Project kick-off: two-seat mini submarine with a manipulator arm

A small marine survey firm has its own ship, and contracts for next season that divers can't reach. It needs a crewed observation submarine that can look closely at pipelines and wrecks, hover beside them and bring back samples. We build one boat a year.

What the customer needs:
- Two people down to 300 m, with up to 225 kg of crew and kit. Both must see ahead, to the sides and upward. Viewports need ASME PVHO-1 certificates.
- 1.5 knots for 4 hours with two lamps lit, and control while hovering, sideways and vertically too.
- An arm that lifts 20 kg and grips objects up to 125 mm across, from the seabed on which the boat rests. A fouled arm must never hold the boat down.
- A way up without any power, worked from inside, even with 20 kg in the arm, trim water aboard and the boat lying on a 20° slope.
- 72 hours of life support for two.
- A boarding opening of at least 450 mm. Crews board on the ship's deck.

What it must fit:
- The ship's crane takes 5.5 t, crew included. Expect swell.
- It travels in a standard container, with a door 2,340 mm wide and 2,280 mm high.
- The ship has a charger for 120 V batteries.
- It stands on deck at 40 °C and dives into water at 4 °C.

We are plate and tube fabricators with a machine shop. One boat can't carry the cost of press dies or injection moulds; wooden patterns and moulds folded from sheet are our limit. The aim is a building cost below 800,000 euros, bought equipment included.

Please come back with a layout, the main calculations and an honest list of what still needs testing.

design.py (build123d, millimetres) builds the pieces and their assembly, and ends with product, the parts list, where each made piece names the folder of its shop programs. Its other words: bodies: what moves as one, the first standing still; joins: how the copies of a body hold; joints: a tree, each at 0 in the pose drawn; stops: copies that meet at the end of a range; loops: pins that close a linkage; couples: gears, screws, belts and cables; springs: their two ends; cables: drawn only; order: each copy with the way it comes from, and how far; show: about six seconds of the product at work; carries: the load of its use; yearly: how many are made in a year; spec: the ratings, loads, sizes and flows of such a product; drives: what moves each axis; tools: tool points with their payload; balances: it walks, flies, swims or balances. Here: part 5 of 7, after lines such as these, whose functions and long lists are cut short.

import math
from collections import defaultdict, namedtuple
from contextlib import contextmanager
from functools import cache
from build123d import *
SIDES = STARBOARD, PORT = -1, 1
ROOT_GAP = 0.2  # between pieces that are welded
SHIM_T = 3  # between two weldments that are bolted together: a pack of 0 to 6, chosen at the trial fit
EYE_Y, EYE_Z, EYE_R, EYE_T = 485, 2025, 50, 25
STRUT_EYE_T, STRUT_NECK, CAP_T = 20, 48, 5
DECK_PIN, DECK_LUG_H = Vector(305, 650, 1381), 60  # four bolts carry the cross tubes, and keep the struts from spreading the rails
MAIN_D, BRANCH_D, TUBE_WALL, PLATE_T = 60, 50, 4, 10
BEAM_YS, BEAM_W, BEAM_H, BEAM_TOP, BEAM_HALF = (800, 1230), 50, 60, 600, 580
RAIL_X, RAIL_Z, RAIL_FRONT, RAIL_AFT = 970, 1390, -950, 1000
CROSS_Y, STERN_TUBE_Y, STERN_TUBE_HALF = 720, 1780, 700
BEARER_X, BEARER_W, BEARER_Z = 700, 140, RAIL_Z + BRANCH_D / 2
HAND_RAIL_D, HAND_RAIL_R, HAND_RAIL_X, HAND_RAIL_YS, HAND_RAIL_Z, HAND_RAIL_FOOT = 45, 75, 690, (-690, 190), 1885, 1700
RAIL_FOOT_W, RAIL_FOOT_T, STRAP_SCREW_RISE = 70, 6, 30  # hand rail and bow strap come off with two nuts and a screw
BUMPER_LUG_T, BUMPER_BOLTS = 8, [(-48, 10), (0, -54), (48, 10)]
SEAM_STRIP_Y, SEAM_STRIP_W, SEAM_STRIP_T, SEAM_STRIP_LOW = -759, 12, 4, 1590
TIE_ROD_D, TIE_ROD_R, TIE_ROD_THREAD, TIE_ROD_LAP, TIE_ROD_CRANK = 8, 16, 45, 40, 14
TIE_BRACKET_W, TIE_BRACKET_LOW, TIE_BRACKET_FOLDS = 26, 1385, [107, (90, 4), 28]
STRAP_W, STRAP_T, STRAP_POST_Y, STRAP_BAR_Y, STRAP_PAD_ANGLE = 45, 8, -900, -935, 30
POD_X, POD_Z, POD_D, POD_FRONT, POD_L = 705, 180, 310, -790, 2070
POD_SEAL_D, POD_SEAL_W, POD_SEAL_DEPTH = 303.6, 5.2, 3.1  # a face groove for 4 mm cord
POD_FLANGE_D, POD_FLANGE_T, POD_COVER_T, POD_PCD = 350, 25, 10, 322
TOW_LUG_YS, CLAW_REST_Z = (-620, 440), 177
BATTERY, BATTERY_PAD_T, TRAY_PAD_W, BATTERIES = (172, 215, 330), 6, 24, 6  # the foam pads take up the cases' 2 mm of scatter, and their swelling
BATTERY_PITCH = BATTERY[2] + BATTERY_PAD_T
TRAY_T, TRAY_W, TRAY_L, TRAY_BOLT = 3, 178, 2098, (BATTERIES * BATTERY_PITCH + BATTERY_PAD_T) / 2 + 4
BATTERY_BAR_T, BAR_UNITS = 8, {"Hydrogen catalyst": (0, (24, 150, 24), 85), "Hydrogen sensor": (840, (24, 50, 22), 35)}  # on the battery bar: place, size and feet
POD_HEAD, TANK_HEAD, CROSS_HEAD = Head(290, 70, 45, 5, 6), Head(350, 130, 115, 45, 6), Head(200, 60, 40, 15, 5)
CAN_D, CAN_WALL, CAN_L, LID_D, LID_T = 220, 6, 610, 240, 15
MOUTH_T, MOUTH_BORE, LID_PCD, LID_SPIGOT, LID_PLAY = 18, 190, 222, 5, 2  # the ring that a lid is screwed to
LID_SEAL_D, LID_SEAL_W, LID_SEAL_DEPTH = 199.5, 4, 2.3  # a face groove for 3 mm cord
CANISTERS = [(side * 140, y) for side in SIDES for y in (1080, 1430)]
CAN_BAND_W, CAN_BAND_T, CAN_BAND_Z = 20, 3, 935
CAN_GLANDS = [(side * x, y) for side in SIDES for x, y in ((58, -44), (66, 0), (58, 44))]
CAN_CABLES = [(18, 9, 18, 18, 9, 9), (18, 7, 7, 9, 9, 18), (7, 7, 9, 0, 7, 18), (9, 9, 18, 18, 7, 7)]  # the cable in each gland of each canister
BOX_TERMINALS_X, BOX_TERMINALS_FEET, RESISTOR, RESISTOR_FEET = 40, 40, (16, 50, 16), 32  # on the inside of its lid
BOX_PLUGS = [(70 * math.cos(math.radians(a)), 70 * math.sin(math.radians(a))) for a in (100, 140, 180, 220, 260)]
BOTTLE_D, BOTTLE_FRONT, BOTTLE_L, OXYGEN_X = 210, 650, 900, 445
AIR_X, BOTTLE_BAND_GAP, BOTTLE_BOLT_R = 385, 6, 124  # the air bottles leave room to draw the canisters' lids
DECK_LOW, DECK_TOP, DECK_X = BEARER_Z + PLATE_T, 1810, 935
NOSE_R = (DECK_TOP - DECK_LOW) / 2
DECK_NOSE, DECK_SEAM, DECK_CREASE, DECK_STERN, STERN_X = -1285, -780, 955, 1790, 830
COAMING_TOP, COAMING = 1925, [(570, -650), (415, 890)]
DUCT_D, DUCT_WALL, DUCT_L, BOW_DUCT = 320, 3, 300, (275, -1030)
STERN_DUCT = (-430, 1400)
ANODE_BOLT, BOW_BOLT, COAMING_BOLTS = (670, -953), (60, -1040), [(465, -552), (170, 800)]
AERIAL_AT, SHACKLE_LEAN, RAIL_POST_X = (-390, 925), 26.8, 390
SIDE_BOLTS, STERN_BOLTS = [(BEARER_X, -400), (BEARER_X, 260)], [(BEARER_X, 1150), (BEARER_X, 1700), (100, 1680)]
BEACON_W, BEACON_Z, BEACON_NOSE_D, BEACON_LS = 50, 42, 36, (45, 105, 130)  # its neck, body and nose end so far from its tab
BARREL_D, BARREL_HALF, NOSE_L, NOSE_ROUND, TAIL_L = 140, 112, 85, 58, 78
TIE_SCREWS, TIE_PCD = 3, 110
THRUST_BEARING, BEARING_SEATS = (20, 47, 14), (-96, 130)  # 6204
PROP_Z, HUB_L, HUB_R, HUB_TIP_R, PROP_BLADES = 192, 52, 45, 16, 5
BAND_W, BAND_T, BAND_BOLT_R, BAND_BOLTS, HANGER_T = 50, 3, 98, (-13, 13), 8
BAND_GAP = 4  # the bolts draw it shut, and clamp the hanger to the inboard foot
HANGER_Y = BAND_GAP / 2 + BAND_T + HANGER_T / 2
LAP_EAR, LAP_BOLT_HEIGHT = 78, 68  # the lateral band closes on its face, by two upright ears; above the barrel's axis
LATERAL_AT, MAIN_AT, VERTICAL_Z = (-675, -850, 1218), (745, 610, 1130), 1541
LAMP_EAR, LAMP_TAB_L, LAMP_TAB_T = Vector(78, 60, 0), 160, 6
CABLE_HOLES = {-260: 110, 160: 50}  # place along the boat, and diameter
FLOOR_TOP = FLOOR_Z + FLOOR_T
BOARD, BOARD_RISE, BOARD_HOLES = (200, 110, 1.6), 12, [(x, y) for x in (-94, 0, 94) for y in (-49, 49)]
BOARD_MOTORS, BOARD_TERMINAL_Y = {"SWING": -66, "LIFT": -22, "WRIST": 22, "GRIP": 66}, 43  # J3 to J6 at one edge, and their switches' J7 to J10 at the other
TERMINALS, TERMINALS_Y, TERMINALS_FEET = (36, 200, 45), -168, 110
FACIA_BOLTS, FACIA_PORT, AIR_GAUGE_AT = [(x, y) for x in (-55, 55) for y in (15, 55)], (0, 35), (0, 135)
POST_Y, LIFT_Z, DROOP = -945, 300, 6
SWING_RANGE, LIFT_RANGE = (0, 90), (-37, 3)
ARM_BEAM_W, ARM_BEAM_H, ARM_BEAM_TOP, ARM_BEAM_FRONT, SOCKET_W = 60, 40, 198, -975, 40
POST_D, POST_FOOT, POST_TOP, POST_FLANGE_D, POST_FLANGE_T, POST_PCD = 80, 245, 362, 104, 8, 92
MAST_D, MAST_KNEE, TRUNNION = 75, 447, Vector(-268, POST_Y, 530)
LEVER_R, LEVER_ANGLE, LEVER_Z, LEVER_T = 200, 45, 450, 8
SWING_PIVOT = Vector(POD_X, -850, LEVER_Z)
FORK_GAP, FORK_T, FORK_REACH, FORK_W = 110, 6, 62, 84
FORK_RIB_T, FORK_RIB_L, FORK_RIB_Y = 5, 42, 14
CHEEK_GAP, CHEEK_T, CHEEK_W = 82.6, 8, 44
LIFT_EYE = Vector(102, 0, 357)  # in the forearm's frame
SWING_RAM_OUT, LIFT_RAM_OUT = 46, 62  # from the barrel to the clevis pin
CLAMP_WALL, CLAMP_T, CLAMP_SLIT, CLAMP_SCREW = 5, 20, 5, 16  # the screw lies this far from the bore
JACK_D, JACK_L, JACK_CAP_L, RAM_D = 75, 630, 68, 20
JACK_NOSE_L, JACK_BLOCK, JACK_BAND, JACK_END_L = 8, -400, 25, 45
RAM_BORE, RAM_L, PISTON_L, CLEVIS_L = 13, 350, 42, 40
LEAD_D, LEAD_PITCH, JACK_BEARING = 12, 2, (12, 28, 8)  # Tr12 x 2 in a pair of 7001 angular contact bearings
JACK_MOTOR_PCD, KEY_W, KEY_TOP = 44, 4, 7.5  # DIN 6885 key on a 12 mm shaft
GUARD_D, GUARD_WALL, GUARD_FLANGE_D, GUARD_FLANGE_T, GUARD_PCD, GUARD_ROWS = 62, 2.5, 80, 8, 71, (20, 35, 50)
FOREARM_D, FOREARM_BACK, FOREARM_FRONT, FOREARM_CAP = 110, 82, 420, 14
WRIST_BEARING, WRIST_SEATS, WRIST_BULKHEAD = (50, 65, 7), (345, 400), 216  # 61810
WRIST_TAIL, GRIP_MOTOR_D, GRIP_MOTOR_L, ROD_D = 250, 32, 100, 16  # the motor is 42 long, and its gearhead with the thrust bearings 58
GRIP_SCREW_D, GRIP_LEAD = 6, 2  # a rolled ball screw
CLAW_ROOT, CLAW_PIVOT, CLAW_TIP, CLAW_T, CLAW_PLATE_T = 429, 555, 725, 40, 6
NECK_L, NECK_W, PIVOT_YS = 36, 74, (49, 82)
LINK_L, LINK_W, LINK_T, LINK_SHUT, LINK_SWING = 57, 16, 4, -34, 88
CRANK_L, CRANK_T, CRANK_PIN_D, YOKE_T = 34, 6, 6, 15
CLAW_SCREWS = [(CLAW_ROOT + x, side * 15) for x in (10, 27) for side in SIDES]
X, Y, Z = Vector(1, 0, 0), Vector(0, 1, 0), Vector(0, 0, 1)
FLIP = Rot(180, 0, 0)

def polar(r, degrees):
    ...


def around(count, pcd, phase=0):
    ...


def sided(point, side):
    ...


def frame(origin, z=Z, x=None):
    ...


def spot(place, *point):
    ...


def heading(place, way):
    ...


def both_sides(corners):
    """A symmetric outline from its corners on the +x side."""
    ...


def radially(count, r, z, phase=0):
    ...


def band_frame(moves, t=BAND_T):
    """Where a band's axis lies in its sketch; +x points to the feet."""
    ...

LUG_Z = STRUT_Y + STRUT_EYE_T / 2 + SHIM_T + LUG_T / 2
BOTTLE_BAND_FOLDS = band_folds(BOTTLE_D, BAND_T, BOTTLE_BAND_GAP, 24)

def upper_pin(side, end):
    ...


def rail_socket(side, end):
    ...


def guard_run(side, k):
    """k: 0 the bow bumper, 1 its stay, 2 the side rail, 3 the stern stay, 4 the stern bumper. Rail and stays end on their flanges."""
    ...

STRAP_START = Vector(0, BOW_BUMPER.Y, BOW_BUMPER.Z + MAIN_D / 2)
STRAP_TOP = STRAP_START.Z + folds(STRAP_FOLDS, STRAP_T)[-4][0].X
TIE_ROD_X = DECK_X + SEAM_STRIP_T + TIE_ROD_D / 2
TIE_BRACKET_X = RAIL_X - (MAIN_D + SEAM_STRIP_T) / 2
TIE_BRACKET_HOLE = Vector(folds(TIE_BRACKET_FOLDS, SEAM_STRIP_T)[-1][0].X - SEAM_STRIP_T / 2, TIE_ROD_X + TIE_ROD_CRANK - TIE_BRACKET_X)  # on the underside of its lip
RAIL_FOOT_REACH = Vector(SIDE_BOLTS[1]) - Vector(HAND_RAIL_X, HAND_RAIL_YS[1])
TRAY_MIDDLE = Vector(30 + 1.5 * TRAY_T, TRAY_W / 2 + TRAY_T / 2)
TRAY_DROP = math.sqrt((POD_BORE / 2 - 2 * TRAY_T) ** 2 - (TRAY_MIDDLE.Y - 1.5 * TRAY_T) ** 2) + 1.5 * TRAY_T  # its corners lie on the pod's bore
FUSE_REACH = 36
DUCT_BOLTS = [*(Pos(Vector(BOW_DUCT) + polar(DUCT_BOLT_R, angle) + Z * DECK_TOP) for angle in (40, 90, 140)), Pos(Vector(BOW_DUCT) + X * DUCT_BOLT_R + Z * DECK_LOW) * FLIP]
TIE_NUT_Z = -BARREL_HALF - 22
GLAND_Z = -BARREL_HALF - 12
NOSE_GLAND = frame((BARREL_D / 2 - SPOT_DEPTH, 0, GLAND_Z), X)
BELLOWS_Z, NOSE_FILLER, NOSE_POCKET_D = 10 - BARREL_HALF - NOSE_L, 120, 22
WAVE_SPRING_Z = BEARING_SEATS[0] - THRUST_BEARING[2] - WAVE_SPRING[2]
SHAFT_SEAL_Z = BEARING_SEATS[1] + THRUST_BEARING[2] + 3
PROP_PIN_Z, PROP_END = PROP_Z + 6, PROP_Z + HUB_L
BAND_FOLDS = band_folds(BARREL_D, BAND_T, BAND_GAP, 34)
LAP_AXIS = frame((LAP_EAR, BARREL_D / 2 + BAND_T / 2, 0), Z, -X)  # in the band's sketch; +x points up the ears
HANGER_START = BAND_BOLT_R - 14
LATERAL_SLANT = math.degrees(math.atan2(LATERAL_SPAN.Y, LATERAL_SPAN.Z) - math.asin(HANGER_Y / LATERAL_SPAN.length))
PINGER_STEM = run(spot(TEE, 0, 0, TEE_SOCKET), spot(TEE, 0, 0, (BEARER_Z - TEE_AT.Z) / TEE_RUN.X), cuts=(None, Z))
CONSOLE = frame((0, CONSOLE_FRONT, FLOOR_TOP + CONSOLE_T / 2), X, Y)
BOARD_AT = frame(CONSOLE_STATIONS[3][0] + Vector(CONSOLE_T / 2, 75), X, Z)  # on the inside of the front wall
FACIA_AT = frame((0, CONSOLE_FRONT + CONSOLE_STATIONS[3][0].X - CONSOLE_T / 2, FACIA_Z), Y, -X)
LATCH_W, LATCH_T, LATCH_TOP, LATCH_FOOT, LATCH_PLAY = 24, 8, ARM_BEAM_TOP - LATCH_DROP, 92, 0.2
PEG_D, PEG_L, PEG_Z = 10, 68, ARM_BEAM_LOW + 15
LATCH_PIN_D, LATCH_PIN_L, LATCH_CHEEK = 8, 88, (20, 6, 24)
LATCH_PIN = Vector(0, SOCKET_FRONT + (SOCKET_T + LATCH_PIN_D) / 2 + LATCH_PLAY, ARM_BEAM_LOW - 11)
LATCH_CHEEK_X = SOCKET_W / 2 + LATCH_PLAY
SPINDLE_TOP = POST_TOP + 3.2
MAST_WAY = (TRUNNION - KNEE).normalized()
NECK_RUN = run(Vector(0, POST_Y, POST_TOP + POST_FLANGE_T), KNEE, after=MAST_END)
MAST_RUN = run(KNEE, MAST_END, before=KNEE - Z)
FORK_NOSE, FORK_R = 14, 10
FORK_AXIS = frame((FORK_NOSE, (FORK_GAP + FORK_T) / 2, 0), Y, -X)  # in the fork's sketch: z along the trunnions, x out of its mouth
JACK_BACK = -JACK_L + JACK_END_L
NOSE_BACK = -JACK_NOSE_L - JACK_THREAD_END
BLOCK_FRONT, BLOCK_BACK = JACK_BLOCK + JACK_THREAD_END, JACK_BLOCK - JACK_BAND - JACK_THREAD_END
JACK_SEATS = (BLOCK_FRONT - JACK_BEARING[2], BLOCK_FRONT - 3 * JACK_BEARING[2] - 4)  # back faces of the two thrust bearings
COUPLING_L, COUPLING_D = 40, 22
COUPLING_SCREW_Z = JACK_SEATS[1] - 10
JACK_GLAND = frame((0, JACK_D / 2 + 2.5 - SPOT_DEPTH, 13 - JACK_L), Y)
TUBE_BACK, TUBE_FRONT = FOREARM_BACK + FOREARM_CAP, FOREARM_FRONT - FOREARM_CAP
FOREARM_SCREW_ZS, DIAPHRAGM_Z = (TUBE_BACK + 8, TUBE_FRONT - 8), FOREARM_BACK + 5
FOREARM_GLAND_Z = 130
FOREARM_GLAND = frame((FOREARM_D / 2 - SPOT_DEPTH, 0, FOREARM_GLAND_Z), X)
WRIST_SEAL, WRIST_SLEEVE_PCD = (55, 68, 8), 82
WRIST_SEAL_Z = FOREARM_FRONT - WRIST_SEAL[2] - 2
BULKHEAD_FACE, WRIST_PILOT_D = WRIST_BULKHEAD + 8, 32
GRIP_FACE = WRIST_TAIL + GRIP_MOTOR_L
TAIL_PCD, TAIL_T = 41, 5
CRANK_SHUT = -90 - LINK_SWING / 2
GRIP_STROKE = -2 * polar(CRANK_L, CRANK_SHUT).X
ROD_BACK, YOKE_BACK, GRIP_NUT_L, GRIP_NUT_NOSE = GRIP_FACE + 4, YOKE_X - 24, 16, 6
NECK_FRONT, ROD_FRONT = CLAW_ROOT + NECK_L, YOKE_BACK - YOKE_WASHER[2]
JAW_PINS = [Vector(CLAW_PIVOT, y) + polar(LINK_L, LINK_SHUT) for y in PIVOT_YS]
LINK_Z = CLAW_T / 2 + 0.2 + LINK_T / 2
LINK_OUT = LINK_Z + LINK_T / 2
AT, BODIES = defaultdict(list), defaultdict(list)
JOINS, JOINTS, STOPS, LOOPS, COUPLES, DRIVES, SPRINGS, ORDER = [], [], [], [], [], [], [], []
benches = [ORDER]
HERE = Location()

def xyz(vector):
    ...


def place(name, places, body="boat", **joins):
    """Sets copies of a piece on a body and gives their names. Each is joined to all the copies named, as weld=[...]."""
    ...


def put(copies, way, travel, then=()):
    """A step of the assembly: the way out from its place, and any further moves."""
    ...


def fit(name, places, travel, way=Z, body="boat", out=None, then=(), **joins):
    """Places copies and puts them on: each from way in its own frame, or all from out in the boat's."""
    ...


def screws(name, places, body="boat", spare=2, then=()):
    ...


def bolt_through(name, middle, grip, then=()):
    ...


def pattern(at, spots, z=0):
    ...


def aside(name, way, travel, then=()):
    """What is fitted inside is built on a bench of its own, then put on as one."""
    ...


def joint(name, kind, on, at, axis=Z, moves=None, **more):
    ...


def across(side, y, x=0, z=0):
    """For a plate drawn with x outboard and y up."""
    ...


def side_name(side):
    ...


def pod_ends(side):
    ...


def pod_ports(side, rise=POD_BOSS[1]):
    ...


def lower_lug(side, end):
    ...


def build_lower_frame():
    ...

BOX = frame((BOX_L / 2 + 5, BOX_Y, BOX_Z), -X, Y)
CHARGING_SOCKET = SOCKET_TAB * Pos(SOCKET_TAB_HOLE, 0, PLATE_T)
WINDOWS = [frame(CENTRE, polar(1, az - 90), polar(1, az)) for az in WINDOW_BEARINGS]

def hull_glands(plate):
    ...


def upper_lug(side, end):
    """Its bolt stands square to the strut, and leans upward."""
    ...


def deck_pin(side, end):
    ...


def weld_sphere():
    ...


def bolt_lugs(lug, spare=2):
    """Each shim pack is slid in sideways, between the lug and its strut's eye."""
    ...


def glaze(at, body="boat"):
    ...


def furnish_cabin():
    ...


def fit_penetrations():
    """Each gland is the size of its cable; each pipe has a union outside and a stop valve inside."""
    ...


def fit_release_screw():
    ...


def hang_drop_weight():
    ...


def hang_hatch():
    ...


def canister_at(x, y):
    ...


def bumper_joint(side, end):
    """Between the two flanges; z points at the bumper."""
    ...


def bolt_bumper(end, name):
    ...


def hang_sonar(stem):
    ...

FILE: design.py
def weld_deck_frame():
    rails = {STARBOARD: fit("Starboard rail", guard_run(STARBOARD, 2).place, 10)}
    tubes = fit("Cross tube", [frame((-RAIL_X, end * CROSS_Y, RAIL_Z), X) for end in SIDES], 40, weld=rails[STARBOARD])
    rails[PORT] = fit("Port rail", guard_run(PORT, 2).place, 40, out=X, weld=tubes)
    for side in SIDES:
        for end, tube in zip(SIDES, tubes):
            way = (rail_socket(side, end) - upper_pin(side, end)).normalized()
            eye = frame(upper_pin(side, end), heading(upper_lug(side, end), Z), way)
            strut = fit("Upper strut", frame(spot(eye, STRUT_NECK + CAP_T, 0, 0), way), 60, -Z, weld=rails[side])
            fit("Strut eye", eye, 10, -X, weld=fit("Tube cap", frame(spot(eye, STRUT_NECK, 0, 0), way), 10, -Z, weld=strut))
            fit("Bumper lug", bumper_joint(side, end) * Pos(0, 0, -BUMPER_LUG_T / 2), 10, weld=rails[side])
            fit("Deck ear", frame((side * (DECK_PIN.X + SHIM_T + PLATE_T / 2), 0, 0), X * end, Y * end), 40, -X, weld=[tube])
    for side in SIDES:
        fit("Tie bracket", tie_bracket(side), 40, X, weld=rails[side])
    fit("Tube eye", frame((-400, -CROSS_Y - BRANCH_D / 2, RAIL_Z), X, -Y), 10, X, weld=tubes[:1])
    bearers = {side: fit("Bearer", frame(Z * (BEARER_Z + PLATE_T / 2), Z * side, X * side), 10, out=Z, weld=tubes) for side in SIDES}
    bow = fit("Bow bearer", Pos(0, 0, BEARER_Z), 10, weld=tubes[:1])
    stern = fit("Stern tube", frame((-STERN_TUBE_HALF, STERN_TUBE_Y, RAIL_Z), X), 10, out=-Z, weld=bearers[STARBOARD] + bearers[PORT])
    plate = fit("Canister plate", Pos(0, 0, BEARER_Z), 10, weld=tubes[1:] + stern)
    for x, y in CANISTERS:
        can = fit("Canister", canister_at(x, y), 10, -Z, weld=fit("Canister top", Pos(x, y, BEARER_Z - LID_T), 10, -Z, weld=plate))
        if y == CANISTERS[-1][1]:
            fit("Canister band", Pos(x, y, CAN_BAND_Z), 170, -Z, weld=can)
        fit("Mouth ring", canister_at(x, y) * FLIP, 10, weld=can)
    fit("Lateral hanger", hanger_at(LATERAL), 10, -X, weld=tubes[:1])
    for at, side in zip(MAINS, SIDES):
        fit("Main hanger", hanger_at(at), 10, -X, weld=bearers[side])
    for lamp, holder in zip([*LAMPS[:4], SPARE_LAMP], (bearers[STARBOARD], bearers[PORT], stern, stern, bearers[PORT])):
        fit("Lamp tab", tab_at(lamp), 60, X, weld=holder)
    stem = fit("Pinger stem", PINGER_STEM.place, 10, out=-Z, weld=bow)
    JOINS.extend([f"Aft strut-{k}", stern[0], "weld"] for k in (1, 2))
    return stem


def lid_glands(at):
    return [hole * FLIP for hole in pattern(at, CAN_GLANDS, -LID_T)]


def screw_lid(at):
    screws("Cap screw M6x25", [screw * FLIP for screw in pattern(at, around(4, LID_PCD, 45), -LID_T)])


def close_canister(k, at):
    fit("O-ring 196x3", at * Pos(0, 0, LID_SEAL_DEPTH / 2), 10, -Z)
    with aside(f"canister lid {k + 1}", -Z, 400):
        fit("Canister lid", at, 10)
        for d, port in zip(CAN_CABLES[k], lid_glands(at)):
            fit({18: "Gland M25", 9: "Control gland", 7: "Motor gland", 0: "Blank plug"}[d], port, 25)
        fit("Motor controller" if k else "Main contactor", at * Pos(0, 0, LID_SPIGOT), 30)
        screws("Cap screw M6x10", pattern(at, around(2, 120, 90), LID_SPIGOT + 3))
    screw_lid(at)


def close_junction_box():
    fit("O-ring 196x3", BOX * Pos(0, 0, LID_SEAL_DEPTH / 2), 10, -Z)
    with aside("box lid", X, 130):
        fit("Box lid", BOX, 10)
        for name, x, feet, screw in (("Terminal block", BOX_TERMINALS_X, BOX_TERMINALS_FEET, "Cap screw M6x10"), ("Grip resistor", 0, RESISTOR_FEET, "Cap screw M4x10")):
            fit(name, BOX * Pos(x, 0, LID_SPIGOT), 30)
            screws(screw, pattern(BOX * Pos(x, 0, LID_SPIGOT), around(2, 2 * feet, 90), 3))
        fit("Plug", BOX_SOCKETS, 22)
    screw_lid(BOX)


BOX_SOCKETS = [at * FLIP for at in pattern(BOX, BOX_PLUGS, -LID_T)]
FLOATS = [*((kind, side, f"{side_name(side)} {kind} float") for kind in ("side", "bow", "stern") for side in SIDES), ("top", PORT, "Coaming")]
DUCTS = [Pos(*BOW_DUCT, DECK_LOW), Pos(*STERN_DUCT, DECK_LOW)]


def tie_bracket(side):
    return frame((side * TIE_BRACKET_X, SEAM_STRIP_Y, TIE_BRACKET_LOW), Y * side, Z)


def weld_hand_rail():
    rail = fit("Hand rail", HERE, 10)
    for side in SIDES:
        post = fit("Rail post", frame((side * RAIL_POST_X, HAND_RAIL_YS[0] - 3, DECK_TOP), Y, Z), 40, -X, weld=rail)
        if side == PORT:
            fit("Post block", frame((RAIL_POST_X, HAND_RAIL_YS[0] - 3, HAND_RAIL_Z - HAND_RAIL_D / 2), -Y, -Z), 30, weld=post)
        leg = frame((side * HAND_RAIL_X, HAND_RAIL_YS[1], DECK_TOP), Z, sided(RAIL_FOOT_REACH, side))
        fit("Rail foot", leg * Pos(-RAIL_FOOT_W / 2, 0, 0), 130, -Z, weld=rail)
    strap = fit("Bow strap", frame(STRAP_START, -X, Z), 10, X, weld=rail)
    fit("Strap post", frame((0, STRAP_POST_Y, DECK_TOP), Y, Z), 10, -X, weld=strap)
    nose = frame((0, DECK_NOSE + NOSE_R, DECK_LOW + NOSE_R), (0, -polar(1, STRAP_PAD_ANGLE).Y, polar(1, STRAP_PAD_ANGLE).X), X) * Pos(0, 0, NOSE_R)
    fit("Strap pad", nose * Pos(-55, 0, 0), 10, -Z, weld=fit("Strap stay", nose * frame((0, 3, 6), -Y, Z), 10, -X, weld=strap))
    fit("Strap bar", Pos(-100, STRAP_BAR_Y, STRAP_TOP + STRAP_T / 2), 10, weld=strap)
    tab = frame((0, HAND_RAIL_YS[0] - HAND_RAIL_D / 2, HAND_RAIL_Z + 2), -Y, -Z)
    fit("Beacon tab", tab, 10, weld=rail)
    fit("Beacon", tab * Pos(BEACON_Z, 0, 6), 22)
    fit("Deck nut", tab * Pos(BEACON_Z, 0, 0) * FLIP, 21)


def fit_floats():
    floats = {}
    for kind, side, name in FLOATS:
        with aside(name.lower(), Z, 700):
            floats[name] = fit(name, HERE, 10)
            benches[-1].append({"put": place(f"{name} core", HERE, glue=floats[name]), "in_place": "poured"})
    screws("Bolt M8x25", DUCT_BOLTS)
    bolts = lambda spots, z: [Pos(x, y, z) for x, y in both_sides(spots)]
    for name, spots, z in (("Stud M12x425", [BOW_BOLT, *SIDE_BOLTS, *STERN_BOLTS], DECK_TOP), ("Stud M12x445", [ANODE_BOLT], DECK_TOP), ("Stud M12x540", COAMING_BOLTS[1:], COAMING_TOP)):
        screws(name, bolts(spots, z + 17))
    washers = bolts([BOW_BOLT, SIDE_BOLTS[0], *STERN_BOLTS, ANODE_BOLT], DECK_TOP)
    fit("Float washer", washers, 20)
    fit("Deck nut", [at * Pos(0, 0, 3) for at in washers], 20)
    for at in bolts([BOW_BOLT, *SIDE_BOLTS, *STERN_BOLTS, COAMING_BOLTS[1]], BEARER_Z):
        amidships = SIDE_BOLTS[0][1] <= at.position.Y <= STERN_BOLTS[0][1]
        fit("Deck nut", at * FLIP, 21, then=[Vector(math.copysign(900, at.position.X), math.copysign(450, at.position.Y), -270)] if amidships else [])
    fit("Anode", [at * FLIP for at in bolts([ANODE_BOLT], BEARER_Z)], 45)
    fit("Stud M12x540", bolts(COAMING_BOLTS[:1], COAMING_TOP + 20), 550)
    wheels = bolts(COAMING_BOLTS, COAMING_TOP)
    fit("Hand wheel", wheels[:-1], 35)
    fit("Cage wheel", wheels[-1], 35)
    for at in bolts(COAMING_BOLTS[:1], DECK_LOW):
        fit("Float washer", at * FLIP, 25, then=[(0, -40, -70), (0, -900, 0)])
        fit("Deck nut", at * FLIP * Pos(0, 0, 3), 25, then=[(0, -40, -70), (0, -900, 0)])
    with aside("seam strip", Z, 480):
        tie = fit("Seam strip", frame((-DECK_X - SEAM_STRIP_T / 2, SEAM_STRIP_Y, SEAM_STRIP_LOW), Y, Z), 10)
        fit("Tie rod", [frame((side * TIE_ROD_X, SEAM_STRIP_Y, SEAM_STRIP_LOW + TIE_ROD_LAP), Z, X * side) for side in SIDES], 10, X, weld=tie)
    for side in SIDES:
        fit("Nut M8", tie_bracket(side) * frame(TIE_BRACKET_HOLE, -X), 30, then=[X * side * 100])
    with aside("hand rail", Z, 300):
        weld_hand_rail()
    fit("Deck nut", bolts(SIDE_BOLTS[1:], DECK_TOP + RAIL_FOOT_T), 20)
    screws("Sunk screw M8x16", frame(STRAP_START + Vector(0, -STRAP_T / 2, STRAP_SCREW_RISE), -Y))
    fit("Aerial", Pos(*AERIAL_AT, DECK_TOP), 10, glue=floats["Starboard side float"])
    shackle = Pos(0, EYE_Y, EYE_Z - 2) * Rot(SHACKLE_LEAN, 0, 0)
    fit("Shackle", shackle, 120, body="shackle", out=Y + Z * 2.5)
    fit("Shackle pin", shackle, 125, X, "shackle")
    joint("shackle", "hinge", "boat", shackle, X, slack=True)
    return floats


# Thrusters and lamps

LATERAL = frame(LATERAL_AT, -X, Z) * Rot(0, 0, LATERAL_SLANT)
MAINS = [frame(sided(MAIN_AT, side), Y, Z) for side in SIDES]
VERTICALS = [frame((*at, VERTICAL_Z), Z, polar(1, hanger)) for at, hanger in ((BOW_DUCT, 270), (STERN_DUCT, 210))]


def outboard(thruster):
    return math.copysign(1, heading(thruster, Y).dot(thruster.position))


def hanger_at(thruster):
    return thruster * frame((HANGER_START, HANGER_T / 2 - outboard(thruster) * HANGER_Y, 0), -Y, X)


def fit_bearing(name, at, way, travel, shaft, housing, bodies):
    """Without a housing, the outer ring slides in its seat."""
    put(place(f"{name} inner", at, bodies[0], press=shaft) + place(f"{name} outer", at, bodies[1], press=housing), heading(at, way), travel)


def coming(name):
    """The copy of a piece that is placed next."""
    return [f"{name}-{len(AT[name]) + 1}"]


def nose_at(thruster):
    """In a duct, the gland is turned clear of the hanger."""
    return thruster * Rot(0, 0, 120 if thruster in VERTICALS else 0)


def build_thruster(name, at, way, travel):
    axis = heading(at, Z)
    with aside(f"{name} thruster", way, travel):
        barrel = fit("Thruster barrel", at, 10)
        stator = fit("Stator", at, 200, glue=barrel)
        with aside(f"{name} tail", axis, 20):
            tail = fit("Thruster tail", at, 10)
            fit("O-ring 124.5x3", at * Pos(0, 0, BARREL_HALF - 8), 12, -Z)
            fit("Propeller seal", at * Pos(0, 0, SHAFT_SEAL_Z), 60, -Z, press=tail)
        with aside(f"{name} rotor", -axis, 380):
            shaft = fit("Thruster shaft", at, 10, body=name)
            rotor = fit("Rotor", at, 210, -Z, name, glue=shaft)
            fit_bearing("Bearing 6204", at * Pos(0, 0, BEARING_SEATS[1]), Z, 135, shaft, tail, (name, "boat"))
            fit_bearing("Bearing 6204", at * Pos(0, 0, BEARING_SEATS[0] - THRUST_BEARING[2]), -Z, 20, shaft, [], (name, "boat"))
        with aside(f"{name} nose", -axis, 60):
            nose = fit("Thruster nose", nose_at(at), 10)
            fit("Bellows", at * Pos(0, 0, BELLOWS_Z), 100, press=nose)
            fit("Wave spring", at * Pos(0, 0, WAVE_SPRING_Z), 20)
            fit("Oil plug", nose_at(at) * radially(1, BARREL_D / 2 - 0.3, GLAND_Z, NOSE_FILLER)[0], 12)
            fit("O-ring 124.5x3", at * Pos(0, 0, 8 - BARREL_HALF), 12)
            fit("Gland M12", nose_at(at) * NOSE_GLAND, 10)
        ties = [tie * FLIP for tie in pattern(at, around(TIE_SCREWS, TIE_PCD, 60), TIE_NUT_Z)]
        screws("Stud M5x250", [tie * Pos(0, 0, 6) for tie in ties], spare=50)
        fit("Sealing nut", ties, 50)
        if at is LATERAL:
            upright = frame(LATERAL_AT, X, Z)
            with aside("lap band", axis, 300):
                lap = fit("Lap band", upright * LAP_AXIS.inverse(), 10, clamp=barrel)
                fit("Band lug", hanger_at(at) * Pos(BARREL_D / 2 + BAND_T - HANGER_START, 0, HANGER_T), 10, X, weld=lap)
            for z in BAND_BOLTS:
                bolt_through("Bolt M6x25", upright * frame((LAP_BOLT_HEIGHT, BARREL_D / 2 - BAND_GAP / 2, z), Y), BAND_GAP + 2 * BAND_T, [-axis * 260, -Y * 600])
        else:
            fit("Thruster band", at * band_frame(BAND_FOLDS).inverse(), 300, out=axis, clamp=barrel)
        fit("Dowel 5x40", at * frame((-20, 0, PROP_PIN_Z), X), 35, body=name, press=shaft)
        fit("Propeller", at * Pos(0, 0, PROP_Z), 75, body=name)
        fit("Washer M12", at * Pos(0, 0, PROP_END), 20, body=name)
        fit("Lock nut M12", at * Pos(0, 0, PROP_END + 2.5), 20, body=name)
    for z in BAND_BOLTS:
        grip = HANGER_T + (HANGER_T if at is LATERAL else BAND_GAP + 2 * BAND_T)
        bolt_through("Bolt M6x25", at * frame((BAND_BOLT_R, -outboard(at) * (HANGER_Y + (HANGER_T - grip) / 2), z), Y), grip,
                     [-axis * 300] if at in VERTICALS else [-axis * 260, -Y * 600] if at is LATERAL else [-axis * 60, heading(at, Y) * 400 * outboard(at)])
    joint(name, "hinge", "boat", at)
    DRIVES.append({"joint": name, "by": stator + rotor, "rated": 13.5, "peak": 27, "speed": 5400})


def lamp_pivot(x, y, facing, top=BEARER_Z, slant=0):
    """slant: how far its tab leans."""
    return frame((x, y, top - (LAMP_TAB_L - 15) * math.cos(math.radians(slant))), polar(1, facing), polar(1, facing + 90)) * Rot(0, 0, -slant)


def tab_at(lamp):
    return lamp.pivot * frame((0, LAMP_TAB_L - 15, 0), X * lamp.hand * lamp.face, -Y)


# Each lamp: its pivot, the side of its holder, how far the holder's ear is tilted down, how much further the lamp is turned in it, and the ear's face that lies on the tab
Lamp = namedtuple("Lamp", "pivot hand tilt turn face", defaults=(0, 1))
LAMPS = [Lamp(lamp_pivot(-867, -331, 217), 1, 6), Lamp(lamp_pivot(724, -660, 250, slant=8), -1, 38, 54, -1),
         *(Lamp(lamp_pivot(side * 490, STERN_TUBE_Y - BRANCH_D / 2 - LAMP_TAB_T, 90 - side * 90), side, 80) for side in SIDES),
         *(Lamp(lamp_pivot(side * 172, BEAM_YS[0], 90, BEAM_TOP - BEAM_H), -side, 60) for side in SIDES)]
SPARE_LAMP = Lamp(lamp_pivot(700, -450, 0), 1, 0)


def lamp_at(lamp):
    return lamp.pivot * Rot(lamp.tilt, 0, 0) * Pos(-lamp.hand * (LAMP_EAR.X + 6 * lamp.face), -LAMP_EAR.Y, 0)


def hang_lamps():
    for k, lamp in enumerate(LAMPS):
        if k > 3:
            fit("Lamp tab", tab_at(lamp), 10, X, weld=["Bottle beam-1"])
        at, tab = lamp_at(lamp), X * lamp.hand * lamp.face
        put(place("Lamp", at * Rot(lamp.turn, 0, 90 - 90 * lamp.hand)) + place("Lamp holder", at * Rot(0, 90 - 90 * lamp.hand, 0)), -heading(lamp.pivot, Y), 40)
        screws("Bolt M8x16", lamp.pivot * frame(tab * LAMP_TAB_T, tab))


# Bottles and batteries


def strap_bottles():
    for name, x, way in (("Oxygen bottle", OXYGEN_X, 1), ("Air bottle", AIR_X, -1)):
        for side in SIDES:
            axis = frame((side * x, 0, BEAM_TOP - BEAM_H / 2 + way * ((BEAM_H + BOTTLE_D) / 2 + BAND_T)), Y, -X * side if way > 0 else -Z)
            for k, y in enumerate(BEAM_YS):
                fit("Bottle band", axis * Pos(0, 0, y) * band_frame(BOTTLE_BAND_FOLDS).inverse(), 20, out=Z * way, weld=[f"Bottle beam-{k + 1}"], clamp=coming(name))
            fit(name, axis * Pos(0, 0, BOTTLE_FRONT), 650)
            for y in BEAM_YS:
                bolt_through("Bolt M8x25", axis * frame((BOTTLE_BOLT_R, 0, y), Y), BOTTLE_BAND_GAP + 2 * BAND_T, [-X * side * 250, Z * 1500] if way > 0 else [])


def tray_floor(side):
    return Pos(side * POD_X, POD_FRONT + POD_L / 2, POD_Z - TRAY_DROP + TRAY_T / 2)


def battery_places(side):
    return pattern(tray_floor(side) * Rot(0, 0, 90 + 90 * side), [(0, (k - (BATTERIES - 1) / 2) * BATTERY_PITCH) for k in range(BATTERIES)])


FUSES = [("Main fuse", BATTERIES - 2, 1), ("Auxiliary fuse", BATTERIES - 1, -1)]  # on which block from the bow, and on which of its posts


def battery_post(side, k, end):
    return battery_places(side)[::-side][k].position + Vector(-side * 40, end * 125, BATTERY[1])


def fuse_at(side, k, end):
    return frame(battery_post(side, k, end), Z, -X * end)


def on_battery_bar(side, y):
    return tray_floor(side) * Pos(0, y, BATTERY[1] + BATTERY_BAR_T)


def load_pod(side):
    floor = tray_floor(side)
    for name, at in zip(("Gland M25", "Gland M20", "Relief valve", "Purge coupling", "Purge coupling"), pod_ports(side)):
        fit(name, at, 25)
    with aside(f"{side_name(side)} batteries".lower(), Y, POD_L + 60):
        tray = fit("Battery tray", floor * frame(-Z * TRAY_T / 2, Y, -Z) * Pos(-TRAY_MIDDLE), 10)
        fit("Tray pad", [floor * frame((wall * TRAY_W / 2, -TRAY_BOLT, 2 * TRAY_T + TRAY_PAD_W / 2), -X * wall, Y) for wall in SIDES], 20, glue=tray)
        blocks = [fit("Battery", at, 230) for at in battery_places(side)][::-side]
        fit("Battery pad", [floor * frame(Y * ((k - BATTERIES / 2) * BATTERY_PITCH - BATTERY_PAD_T / 2), Y, Z) for k in range(BATTERIES + 1)], 230, X)
        for name, k, end in FUSES:
            fit(name, fuse_at(side, k, end), 20, clamp=blocks[k])
        fit("Battery bar", floor * frame((0, -TRAY_BOLT - 15, BATTERY[1]), Z, Y), 20)
        studs = [floor * Pos(0, end * TRAY_BOLT, -TRAY_T) * FLIP for end in SIDES]
        screws("Stud M8x235", [at * Pos(0, 0, 9) for at in studs])
        fit("Nut M8", studs, 12)
        for name, (y, size, feet) in BAR_UNITS.items():
            fit(name, on_battery_bar(side, y), 10)
            screws("Cap screw M5x10", pattern(on_battery_bar(side, y), around(2, 2 * feet, 90), 3))
    JOINS.append([tray[0], f"Pod shell-{1 + (side == PORT)}", "rests"])
    for end, name in zip(pod_ends(side), ("fore", "aft")):
        at = end * Pos(0, 0, POD_FLANGE_T)
        with aside(f"{side_name(side)} {name} cover".lower(), heading(at, Z), 30):
            head = fit("Cover head", at * Pos(0, 0, POD_COVER_T + ROOT_GAP / 2), 10, weld=fit("Cover ring", at, 10))
            fit("O-ring 299x4", at * Pos(0, 0, POD_SEAL_DEPTH / 2), 15, -Z)
            if (side, name) == (STARBOARD, "fore"):
                fit("Claw rest", CLAW_REST, 10, X, weld=head)
        screws("Bolt M8x25", pattern(at, around(4, POD_PCD, 45), POD_COVER_T))


CLAW_REST = frame((-POD_X, POD_FRONT - POD_FLANGE_T - POD_COVER_T - ROOT_GAP / 2 - POD_HEAD.skirt - POD_HEAD.depth, CLAW_REST_Z), Z, -Y)


# Arm

POST = Pos(0, POST_Y, 0)
FOREARM = frame((0, POST_Y, LIFT_Z), (-math.cos(math.radians(DROOP)), 0, -math.sin(math.radians(DROOP))), (-math.sin(math.radians(DROOP)), 0, math.cos(math.radians(DROOP))))
CLAW = FOREARM * frame((0, 0, 0), Y, Z)
CLEAR = {"swing": 45}  # the claw leaves its rest


def jack_at(pivot, eye, out, pin):
    way = (eye - pivot).normalized()
    return frame(eye - way * out, way, pin.cross(way))


SWING_EYE = spot(POST, polar(LEVER_R, LEVER_ANGLE) + Z * LEVER_Z)
SWING_JACK = jack_at(SWING_PIVOT, SWING_EYE, SWING_RAM_OUT, -Z)
LIFT_JACK = jack_at(TRUNNION, spot(FOREARM, LIFT_EYE), LIFT_RAM_OUT, -Y)
JACK_END_TURNS = {"swing": Rot(0, 0, -90), "lift": Rot(0, 0, 180)}  # the glands look aft

def build_jack(name, at, pivot, out, stroke, on, works, way, travel):
    """A jack that hangs in a fork on one body and works another."""
    case, ram, screw, axis = f"{name} jack", f"{name} ram", f"{name} screw", heading(at, Z)
    z = lambda height: at * Pos(0, 0, height)
    tip, collar = out - CLEVIS_L - 4, z(spot(at.inverse(), pivot).Z)
    with aside(case, way, travel):
        block = fit("Bearing block", at, 10, body=case)
        fit("O-ring 62.5x2", z(JACK_BLOCK + 5.5), 25, body=case)
        fit("O-ring 62.5x2", z(JACK_BLOCK - JACK_BAND - 5.5), 25, -Z, case)
        # The front bearing is pressed onto the bare screw by its inner ring, then into the block by its outer ring
        with aside(f"{name} lead screw", axis, 55):
            journal = fit("Lead screw", at, 10, body=screw)
            fit_bearing("Bearing 7001", z(JACK_SEATS[0]), -Z, 50, journal, block, (screw, case))
        # The rear one is pressed by both rings at once, while a stepped tube backs the screw's collar and the block's face
        fit_bearing("Bearing 7001", z(JACK_SEATS[1]), -Z, 60, journal, block, (screw, case))
        fit("Coupling", z(JACK_SEATS[1]) * Rot(0, 0, 90), 50, -Z, screw)
        screws("Set screw M5x20", at * frame((1 - COUPLING_D / 2, 0, COUPLING_SCREW_Z), -X), screw, 30)
        motor = place("Jack motor", z(BLOCK_BACK), case) + place("Jack motor shaft", z(BLOCK_BACK) * Rot(0, 0, 90), screw)
        put(motor, -axis, 30)
        screws("Cap screw M5x60", pattern(at, around(3, JACK_MOTOR_PCD), BLOCK_FRONT - 20), case)
        with aside(f"{name} piston", axis, RAM_L):
            fit("Piston", z(tip - RAM_L), 10, body=ram)
            nut = fit("Lead nut", z(tip - RAM_L), 40, body=ram)
            with aside(ram, axis, 25):
                fit("Ram end", z(tip), 15, body=ram, weld=fit("Ram", z(tip), 10, body=ram))
        fit("Oil plug", at * frame((0.5 - JACK_D / 2, 0, COUPLING_SCREW_Z), -X), 12, body=case)
        barrel = fit("Jack barrel", at, 460, body=case)
        housing = fit("Motor tube", at, 170, -Z, case)
        with aside(f"{name} nose", axis, 85):
            nose = fit("Jack nose", at, 10, body=case)
            fit("O-ring 62.5x2", z(-JACK_NOSE_L - 5.5), 25, -Z, case)
            fit("O-ring 19.6x2", [z(-4.35), z(-10.35)], 15, body=case)
            fit("Ram bush", z(NOSE_BACK), 20, -Z, case, press=nose)
        fit("Trunnion collar", collar, 20 - spot(at.inverse(), pivot).Z + out, body=case, clamp=barrel if spot(at.inverse(), pivot).Z > JACK_BLOCK else housing)
        screws("Cap screw M8x30", collar * frame((-JACK_D / 2 - CLAMP_SCREW, -14, 0), -Y), case)
        with aside(f"{name} end", -axis, 30):
            end = fit("Jack end", at * JACK_END_TURNS[name], 10, body=case)
            fit("O-ring 62.5x2", z(JACK_BACK + 5.5), 25, body=case)
            fit("Gland M12", at * JACK_END_TURNS[name] * JACK_GLAND, 10, body=case)
            fit("Bladder", z(-JACK_L), 12, -Z, case)
            fit(f"{name.title()} bladder guard", z(-JACK_L) * JACK_END_TURNS[name], 70, -Z, case)
            screws("Button screw M4x16", [screw * FLIP for screw in pattern(at * JACK_END_TURNS[name], around(4, GUARD_PCD, 45), -JACK_L - GUARD_FLANGE_T)], case)
        fit("Clevis", z(out), 20, body=ram)
    screws("Shoulder screw M10x21", [collar * frame(Y * side * (FORK_GAP / 2 + FORK_T + 0.5), Y * side) for side in SIDES], case)
    pin = z(out) * frame((0, 0, 0), -Y)
    fit("Clevis pin", pin, 28, body=ram)
    fit("E-clip 8", pin * Pos(0, 0, -11.12), 14, -X, ram)
    joint(case, "hinge", on, collar, Y)
    joint(ram, "slide", case, at, range=stroke)
    joint(screw, "hinge", case, at)
    LOOPS.append({"between": [ram, works], "at": xyz(pin.position), "axis": xyz(heading(at, Y))})
    COUPLES.append({"follows": screw, "drive": ram, "ratio": -360 / LEAD_PITCH, "between": journal + nut, "unit": True})
    return motor


def build_post():
    fit("Post spindle", POST, 70)
    with aside("latch", -Y, PEG_L):
        latch = fit("Latch bar", across(PORT, ARM_BEAM_FRONT), 10)
        fit("Latch peg", frame((0, ARM_BEAM_FRONT - LATCH_T, PEG_Z), Y), 10, weld=latch)
        fit("Latch cheek", [frame((side * LATCH_CHEEK_X, ARM_BEAM_FRONT, LATCH_PIN.Z), X * side, Y) for side in SIDES], 10, X, weld=latch)
    fit("Latch bail", Pos(LATCH_PIN), 14, -Z, press=fit("Latch pin", frame(LATCH_PIN, X, Z), LATCH_PIN_L))
    with aside("post", Z, 130):
        post = fit("Post", POST, 10, body="post")
        fit("Post bush", [POST * Pos(0, 0, POST_FOOT), POST * Pos(0, 0, POST_TOP) * FLIP], 30, -Z, "post", press=post)
    fit("Post washer", POST * Pos(0, 0, SPINDLE_TOP), 10)
    screws("Cap screw M10x20", POST * Pos(0, 0, SPINDLE_TOP + 4))
    with aside("mast", Z, 25):
        flange = fit("Mast flange", POST * Pos(0, 0, POST_TOP), 10, body="post")
        neck = fit("Mast neck", NECK_RUN.place, 10, body="post", weld=flange)
        mast = fit("Mast", MAST_RUN.place, 10, body="post", weld=neck)
        fit("Swing lever", POST * Pos(0, 0, LEVER_Z) * Rot(0, 0, LEVER_ANGLE), 20, X, "post", weld=neck)
        mouth = frame(TRUNNION, Y, MAST_WAY)
        fork = fit("Lift fork", mouth * FORK_AXIS.inverse(), 10, body="post", out=MAST_WAY, weld=mast)
        ribs = [mouth * frame((FORK_RIB_L + FORK_R - FORK_REACH, y * FORK_RIB_Y, side * (FORK_GAP / 2 + FORK_T)), Y * side, -X) for side in SIDES for y in SIDES]
        fit("Fork rib", ribs, 10, Y, "post", weld=fork)
    for at in pattern(POST, around(6, POST_PCD, 15), POST_TOP + POST_FLANGE_T):
        screws("Cap screw M6x16", at, "post")
    joint("swing", "hinge", "boat", POST * Pos(0, 0, LIFT_Z), moves="post", range=list(SWING_RANGE))


def build_wrist():
    z, axis = lambda height: FOREARM * Pos(0, 0, height), heading(FOREARM, Z)
    housing = fit("Wrist housing", FOREARM, 10, body="forearm")
    fit("O-ring 92.5x2", z(TUBE_FRONT - 17), 170, -Z, "forearm")
    fit_bearing("Bearing 61810", z(WRIST_SEATS[0]), -Z, 135, coming("Wrist spindle"), housing, ("hand", "forearm"))
    fit_bearing("Bearing 61810", z(WRIST_SEATS[1]), Z, 25, coming("Wrist spindle"), housing, ("hand", "forearm"))
    fit("Wrist seal", z(WRIST_SEAL_Z), 15, body="forearm", press=housing)
    with aside("wrist spindle", axis, 175):
        spindle = fit("Wrist spindle", FOREARM, 10, body="hand")
        fit("O-ring 15.6x2", z(CLAW_ROOT - 7.35), 12, body="hand")
        grip = place("Grip motor", FOREARM, "hand", glue=spindle) + place("Grip screw", FOREARM, "grip screw")
        nut = place("Grip nut", z(ROD_BACK), "push rod")
        put(grip + nut, -axis, 185)
    fit("Spindle spacer", FOREARM, 125, -Z, "hand")
    tail = fit("Spindle tail", FOREARM, 30, -Z, "hand")
    screws("Sunk screw M4x12", [at * FLIP for at in pattern(FOREARM, around(4, TAIL_PCD, 45), WRIST_TAIL - TAIL_T)], "hand")
    put(place("Slip ring rotor", FOREARM, "hand", glue=tail) + place("Slip ring stator", FOREARM, "forearm", glue=housing), -axis, 25)
    with aside("wrist motor", -axis, 25):
        motor = place("Wrist motor", z(WRIST_BULKHEAD), "forearm") + place("Wrist motor shaft", z(WRIST_BULKHEAD), "hand")
        put(motor, axis, 10)
        fit("Wrist bulkhead", FOREARM, 30, body="forearm")
        screws("Sunk screw M5x16", pattern(FOREARM, around(4, 50), BULKHEAD_FACE), "forearm")
    screws("Cap screw M4x16", [at * FLIP for at in pattern(FOREARM, around(4, WRIST_SLEEVE_PCD, 45), WRIST_BULKHEAD)], "forearm")
    fit("Push rod", FOREARM, 110, body="push rod")
    joint("wrist", "hinge", "forearm", z(FOREARM_FRONT), moves="hand", after=CLEAR)
    joint("grip", "slide", "hand", z(CLAW_ROOT), moves="push rod", range=[0, round(GRIP_STROKE, 1)], after=CLEAR)
    joint("grip screw", "hinge", "hand", z(GRIP_FACE))
    COUPLES.append({"follows": "grip screw", "drive": "grip", "ratio": -360 / GRIP_LEAD, "between": [grip[1], nut[0]], "unit": True})
    DRIVES.append({"joint": "wrist", "by": motor, "rated": 20, "peak": 30, "speed": 48})
    DRIVES.append({"joint": "grip", "by": grip, "rated": 1200, "peak": 1300, "speed": 12})


def build_claw():
    lateral = heading(CLAW, Z)
    fit("Claw neck", CLAW, 95, X, "hand")
    bolts = [CLAW * frame((NECK_FRONT, side * 32, 0), X) for side in SIDES]
    fit("Washer M6", bolts, 10, body="hand")
    screws("Cap screw M6x45", [at * Pos(0, 0, 1.6) for at in bolts], "hand")
    seats = [CLAW * frame(X * x, X) for x in (NECK_FRONT, ROD_FRONT)]
    spring = fit("Claw spring", seats[0], 60, body="hand")
    SPRINGS.append({"copy": spring[0], "from": ["hand", xyz(seats[0].position)], "to": ["push rod", xyz(seats[1].position)]})
    fit("Yoke washer", seats[1], 16, body="push rod")
    fit("Yoke", CLAW, 15, X, "push rod")
    halves = list(zip(("upper", "lower"), (CLAW, CLAW * FLIP)))
    shaft_at = lambda at, angle: at * Pos(CLAW_PIVOT, PIVOT_YS[0], 0) * Rot(0, 0, angle)
    for name, at in halves:
        finger, crank = f"{name} finger", shaft_at(at, CRANK_SHUT)
        with aside(finger, heading(at, Y), 20):
            fit("Finger shaft", shaft_at(at, LINK_SHUT), 10, body=finger)
            cranks = [fit("Crank", crank * Pos(0, 0, side * (YOKE_T + CRANK_T + 0.6) / 2), 20, Z * side, finger)[0] for side in SIDES]
            fit("Dowel 6x26", crank * Pos(CRANK_L, 0, -13), 30, body=finger, press=cranks)
        joint(finger, "hinge", "hand", crank, range=[0, LINK_SWING])
        LOOPS.append({"between": ["push rod", finger], "type": "slot", "at": xyz(spot(crank, CRANK_L, 0, 0)), "axis": xyz(lateral), "along": xyz(heading(at, Y))})
    for face in (CLAW, CLAW * FLIP):
        fit("Claw plate", face * Pos(0, 0, CLAW_T / 2 - CLAW_PLATE_T), 15, body="hand")
        screws("Sunk screw M5x16", pattern(face, CLAW_SCREWS, CLAW_T / 2), "hand")
    for name, at in halves:
        finger, jaw, outer = f"{name} finger", f"{name} jaw", at * Pos(CLAW_PIVOT, PIVOT_YS[1], 0) * Rot(0, 0, LINK_SHUT)
        for side in SIDES:
            fit("Drive link", shaft_at(at, LINK_SHUT) * Pos(0, 0, side * LINK_Z), 10, Z * side, finger)
            end = shaft_at(at, 0) * frame(Z * side * LINK_OUT, Z * side)
            fit("Finger washer", end, 10, body=finger)
            screws("Button screw M5x10", end * Pos(0, 0, 1.2), finger)
        fit("Jaw", at, 60, X, jaw)
        for side, face in zip(SIDES, ("near", "far")):
            link = f"{name} {face} link"
            fit("Outer link", outer * Pos(0, 0, side * LINK_Z), 10, Z * side, link)
            joint(link, "hinge", "hand", outer * Pos(0, 0, side * LINK_Z))
            LOOPS.append({"between": [link, jaw], "at": xyz(spot(at, JAW_PINS[1] + Z * side * LINK_Z)), "axis": xyz(lateral)})
        for pin, body in ((outer, "hand"), *((at * Pos(point), jaw) for point in JAW_PINS)):
            pin = frame(pin.position, -lateral)
            fit("Claw pin", pin, 55, body=body)
            fit("E-clip 6", pin * Pos(0, 0, -LINK_OUT - 0.83), 10, -X, body)
        joint(jaw, "hinge", finger, at * Pos(JAW_PINS[0]))


def build_forearm():
    axis = heading(FOREARM, Z)
    cap = fit("Forearm cap", FOREARM, 10, body="forearm")
    cheeks = [fit("Cheek", CLAW * Pos(0, 0, side * (CHEEK_GAP + CHEEK_T) / 2), 10, -X, "forearm", weld=cap) for side in SIDES]
    for side, cheek in zip(SIDES, cheeks):
        fit("Cheek bush", CLAW * frame(Z * side * CHEEK_GAP / 2, Z * side), 12, -Z, "forearm", press=cheek)
    fit("Diaphragm", FOREARM * Pos(0, 0, DIAPHRAGM_Z), 35, body="forearm", press=cap)
    fit("O-ring 92.5x2", FOREARM * Pos(0, 0, TUBE_BACK + 17), 12, body="forearm")
    tube = fit("Forearm tube", FOREARM, 30, body="forearm")
    band = FOREARM * Pos(0, 0, LIFT_EYE.Z)
    fit("Lift band", band, 70, body="forearm", clamp=tube)
    screws("Cap screw M8x30", band * frame((-FOREARM_D / 2 - CLAMP_SCREW, -14, 0), -Y), "forearm")
    fit("Gland M12", FOREARM * FOREARM_GLAND, 10, body="forearm")
    fit("Oil plug", FOREARM * frame((0, FOREARM_D / 2, FOREARM_GLAND_Z), Y), 12, body="forearm")
    with aside("wrist", axis, 310):
        build_wrist()
    for z in FOREARM_SCREW_ZS:
        screws("Button screw M5x14", [FOREARM * at for at in radially(4, FOREARM_D / 2, z, 45)], "forearm")
    build_claw()


def build_arm():
    build_post()
    with aside("forearm", Z, 14, [-X * 75, -Y * 200]):
        build_forearm()
    for side in SIDES:
        screws("Shoulder screw M12x32", frame((0, POST_Y + side * (POST_D / 2 + 10), LIFT_Z), Y * side), "post", then=[X * 120, -Y * 200])
    joint("lift", "hinge", "post", CLAW, moves="forearm", range=list(LIFT_RANGE), after=CLEAR)
    motor = build_jack("swing", SWING_JACK, SWING_PIVOT, SWING_RAM_OUT, [0, 290], "boat", "post", X, 130)
    DRIVES.append({"joint": "swing", "by": motor, "rated": 220, "peak": 280, "speed": 4.5})
    motor = build_jack("lift", LIFT_JACK, TRUNNION, LIFT_RAM_OUT, [-18.5, 220], "post", "forearm", MAST_WAY, 90)
    DRIVES.append({"joint": "lift", "by": motor, "rated": 500, "peak": 630, "speed": 2.6})


def build_boat():
    build_lower_frame()
    with aside("sphere", Z, 500):
        pads = weld_sphere()
        fit_penetrations()
        furnish_cabin()
        fit_release_screw()
        hang_hatch()
        for at in WINDOWS:
            glaze(at)
    bolt_lugs(lower_lug, 150)
    hang_drop_weight()
    strap_bottles()
    with aside("deck frame", Z, 1300):
        stem = weld_deck_frame()
        for k, (x, y) in enumerate(CANISTERS):
            close_canister(k, canister_at(x, y))
    for (side, end), pad in pads.items():
        fit("Lug", upper_lug(side, end) * Pos(0, 0, LUG_Z), 20, weld=pad)
    bolt_lugs(upper_lug)
    for side, end in pads:
        at = frame(deck_pin(side, end), X * side)
        fit("Lug shim", at, 60, out=-Z)
        bolt_through("Bolt M16x50", at * Pos(0, 0, SHIM_T / 2), 2 * PLATE_T + SHIM_T)
    for end, name in zip(SIDES, ("bow", "stern")):
        bolt_bumper(end, name)
    hang_sonar(stem)
    floats = fit_floats()
    for name, at, duct, holder in zip(("bow lift screw", "stern lift screw"), VERTICALS, DUCTS, ("Port bow float", "Starboard stern float")):
        with aside(f"{name} duct", Z, 500):
            fit("Duct hanger", hanger_at(at), 220, out=Z, weld=fit("Duct", duct, 10, glue=floats[holder]))
            build_thruster(name, at, Z, 400)
    for name, at in zip(("lateral screw", "starboard screw", "port screw"), (LATERAL, *MAINS)):
        build_thruster(name, at, -heading(at, X), 40)
    hang_lamps()
    for side in SIDES:
        load_pod(side)
    build_arm()


build_boat()


# Cables and hoses

CABLES = []


def cable(d, *stops):
    """A stop is a point, or a location whose z is the cable's heading; the name of a body puts the stops after it on that body."""
    body, points = "boat", []
    for stop in stops:
        if isinstance(stop, str):
            body = stop
        else:
            points.append((body, stop.position, heading(stop, Z)) if isinstance(stop, Location) else (body, Vector(stop), None))
    through = []
    for k, (body, at, way) in enumerate(points):
        before, after = points[max(k - 1, 0)][1], points[min(k + 1, len(points) - 1)][1]
        way = way or sum((leg.normalized() for leg in (at - before, after - at) if leg.length), Vector())
        through.append([body, xyz(at), xyz(way.normalized())])
    CABLES.append({"d": d, "finish": "black rubber", "through": through})


def leave(at, inside=12, outside=32):
    return [at * Pos(0, 0, -inside), at * Pos(0, 0, outside)]


def enter(at, inside=12, outside=32):
    return [stop * FLIP for stop in leave(at, inside, outside)[::-1]]


def from_canister(k, n):
    at, (x, y) = canister_at(*CANISTERS[k]), CAN_GLANDS[n]
    return [spot(at, math.copysign(46, x), 0.9 * y, 55), *leave(lid_glands(at)[n], 24, 36)]


def backward(stops):
    return [stop * FLIP if isinstance(stop, Location) else stop for stop in stops[::-1]]


def under(k, n):
    """The bottom of the loop below a canister's gland."""
    return lid_glands(canister_at(*CANISTERS[k]))[n].position - Z * 120


def riser(k, n, x):
    """From a canister, up between the two rows, to the deck."""
    return [*from_canister(k, n), (under(k, n) + Vector(x, BETWEEN_Y, 620)) / 2, (x, BETWEEN_Y, 780), (x, BETWEEN_Y, 1280)]


def forward(side, x, z=1385):
    """Under the deck from the riser to abreast of the front windows."""
    return [(side * 380, BETWEEN_Y - 20, z - 10), (side * x, 1000, z - 5), (side * x, CROSS_Y, 1345), (side * x, 450, z), (side * x, 0, z), (side * x, -450, z)]


def into_thruster(at):
    """The sheath ends in the nose's pocket."""
    nose = nose_at(at)
    return [*enter(nose * NOSE_GLAND, 17), nose * Pos(PHASE_FORK)]


def into_lamp(k):
    hand = LAMPS[k].hand
    return [lamp_at(LAMPS[k]) * frame(X * hand * x, -X * hand) for x in (160, 132)]


def terminal(x):
    return frame((x, TERMINALS_Y, FLOOR_TOP + TERMINALS[2]))


def floor_hole(x, y):
    """On the way down, at that place in the hole under the console."""
    return frame((x, min(CABLE_HOLES) + y, FLOOR_TOP - 2), -Z)


def on_board(x, y, way, rise=4):
    """Level with the terminals' mouths, at that place in the relay board's layout."""
    return CONSOLE * BOARD_AT * frame((x, -y, BOARD_RISE + BOARD[2] + rise), way)


def board_fork(k):
    """Where the sheath of the k-th arm cable ends, between the terminals of its two motors."""
    return on_board(sum(list(BOARD_MOTORS.values())[2 * k:2 * k + 2]) / 2, BOARD[1] / 2, Z, 5)


def from_cabin(side, n):
    """From the terminal strip, or the arm's two from the relay board, through the floor and a penetrator."""
    gland_at, x = hull_glands(side > 0)[n], side * (8 + 11 * n)
    start = [board_fork(n - 1), (x, -285, 540), floor_hole(x, -28)] if side == PORT and n in (1, 2) else [terminal(x), (x, -212, 565), floor_hole(x, 0)]
    return [*start, (side * (45 + 12 * n), -190, 420), (side * (85 + 12 * n), -60, 440), spot(gland_at, 0, 0, -105) - Vector(side * 12, 28, 0), *leave(gland_at, 46, 35)]


def from_facia(x, y, depth, lane):
    """From the back of an instrument, down the panel and into the console."""
    port = Vector(FACIA_PORT) + polar(13, 52 * lane)
    return [FACIA_AT * Pos(x, y, -depth) * FLIP, spot(FACIA_AT, x, y - 35, -depth - 35), spot(FACIA_AT, port.X, port.Y + 25, -55), FACIA_AT * Pos(port)]


def from_plug(n):
    x, y = BOX_PLUGS[n]
    return [spot(BOX, 22, y / 3, 70), *leave(BOX_SOCKETS[n], 26, 140)]


def into_jack(name, at):
    end = at * JACK_END_TURNS[name]
    return [f"{name} jack", *enter(end * JACK_GLAND, 16), spot(end, 0, 4, 33 - JACK_L), spot(end, 0, 0, BLOCK_BACK - 128)]


BETWEEN_Y = 1262
PHASE_FORK = Vector(36, 0, GLAND_Z + 20)


def wire_pods():
    """The cores of each cable leave the sheath in the gland, and are listed as cables of their own"""
    for side in SIDES:
        main, auxiliary = pod_ports(side)[:2]
        post = lambda k, end: battery_post(side, k, end) + Z * 14
        fused = lambda k, end: spot(fuse_at(side, k, end), 0, FUSE_REACH, 14)
        corner = lambda y, angle=49, r=137: Vector(side * (POD_X - polar(r, angle).X), y, POD_Z + polar(r, angle).Y)
        inward = lambda at, way=-1: [at * Pos(0, 0, -24) * FLIP, *(corner(at.position.Y + way * y, angle, r) for y, angle, r in ((20, 22, 122), (45, 42, 140), (85, 54, 140)))]
        for k in range(BATTERIES - 2):
            cable(6, post(k, 1) + Z * 3, post(k + 1, -1) + Z * 3)
        down = [(-215, 1040, 450), (-300, 1060, 255)] if side == STARBOARD else [(-30, 1040, 470), (170, 1055, 270)]
        cable(18, *from_canister(0, 0 if side == STARBOARD else 3), *down, *enter(main, 24, 80))
        cable(6, *inward(main), Vector(0, 70, 8) + fused(*FUSES[0][1:]), fused(*FUSES[0][1:]) + Z * 3)
        cable(6, *inward(main), *(corner(y, 54, 140) for y in (900, 700, 0, -500, -600)), post(0, -1) + Z * 3)
        cable(9, *from_cabin(side, 0), (side * 260, 200, 235), (side * 290, 470, 235), (side * 330, 800, 225), (side * 420, 1110, 190), *enter(auxiliary, 24, 45))
        cable(3.5, *inward(auxiliary), fused(*FUSES[1][1:]) + Z * 1.75)
        cable(3.5, *inward(auxiliary, 1)[:3], post(BATTERIES - 1, 1) + Vector(0, -22, 5), post(BATTERIES - 1, 1) + Z * 1.75)
        y, size, feet = BAR_UNITS["Hydrogen sensor"]
        cable(3, *inward(auxiliary)[:3], on_battery_bar(side, y) * frame((-side * size[0] / 2, 0, 16), X * side))
        inlet, outlet = pod_ports(side)[3:]
        cable(10, inlet * Pos(0, 0, -18) * FLIP, *(corner(y, -8, 108) for y in (inlet.position.Y - 60, 500, 0, POD_FRONT + 30)))
        cable(8, outlet * Pos(0, 0, -18) * FLIP, *(corner(outlet.position.Y + y, angle, r) for y, angle, r in ((20, 15, 112), (40, 45, 135), (40, 75, 138))))
    cable(9, *from_canister(0, 1), (-235, 1150, 650), (-262, 1300, 635), (-255, 1470, 590), *backward(leave(CHARGING_SOCKET * FLIP, 0, 35)))
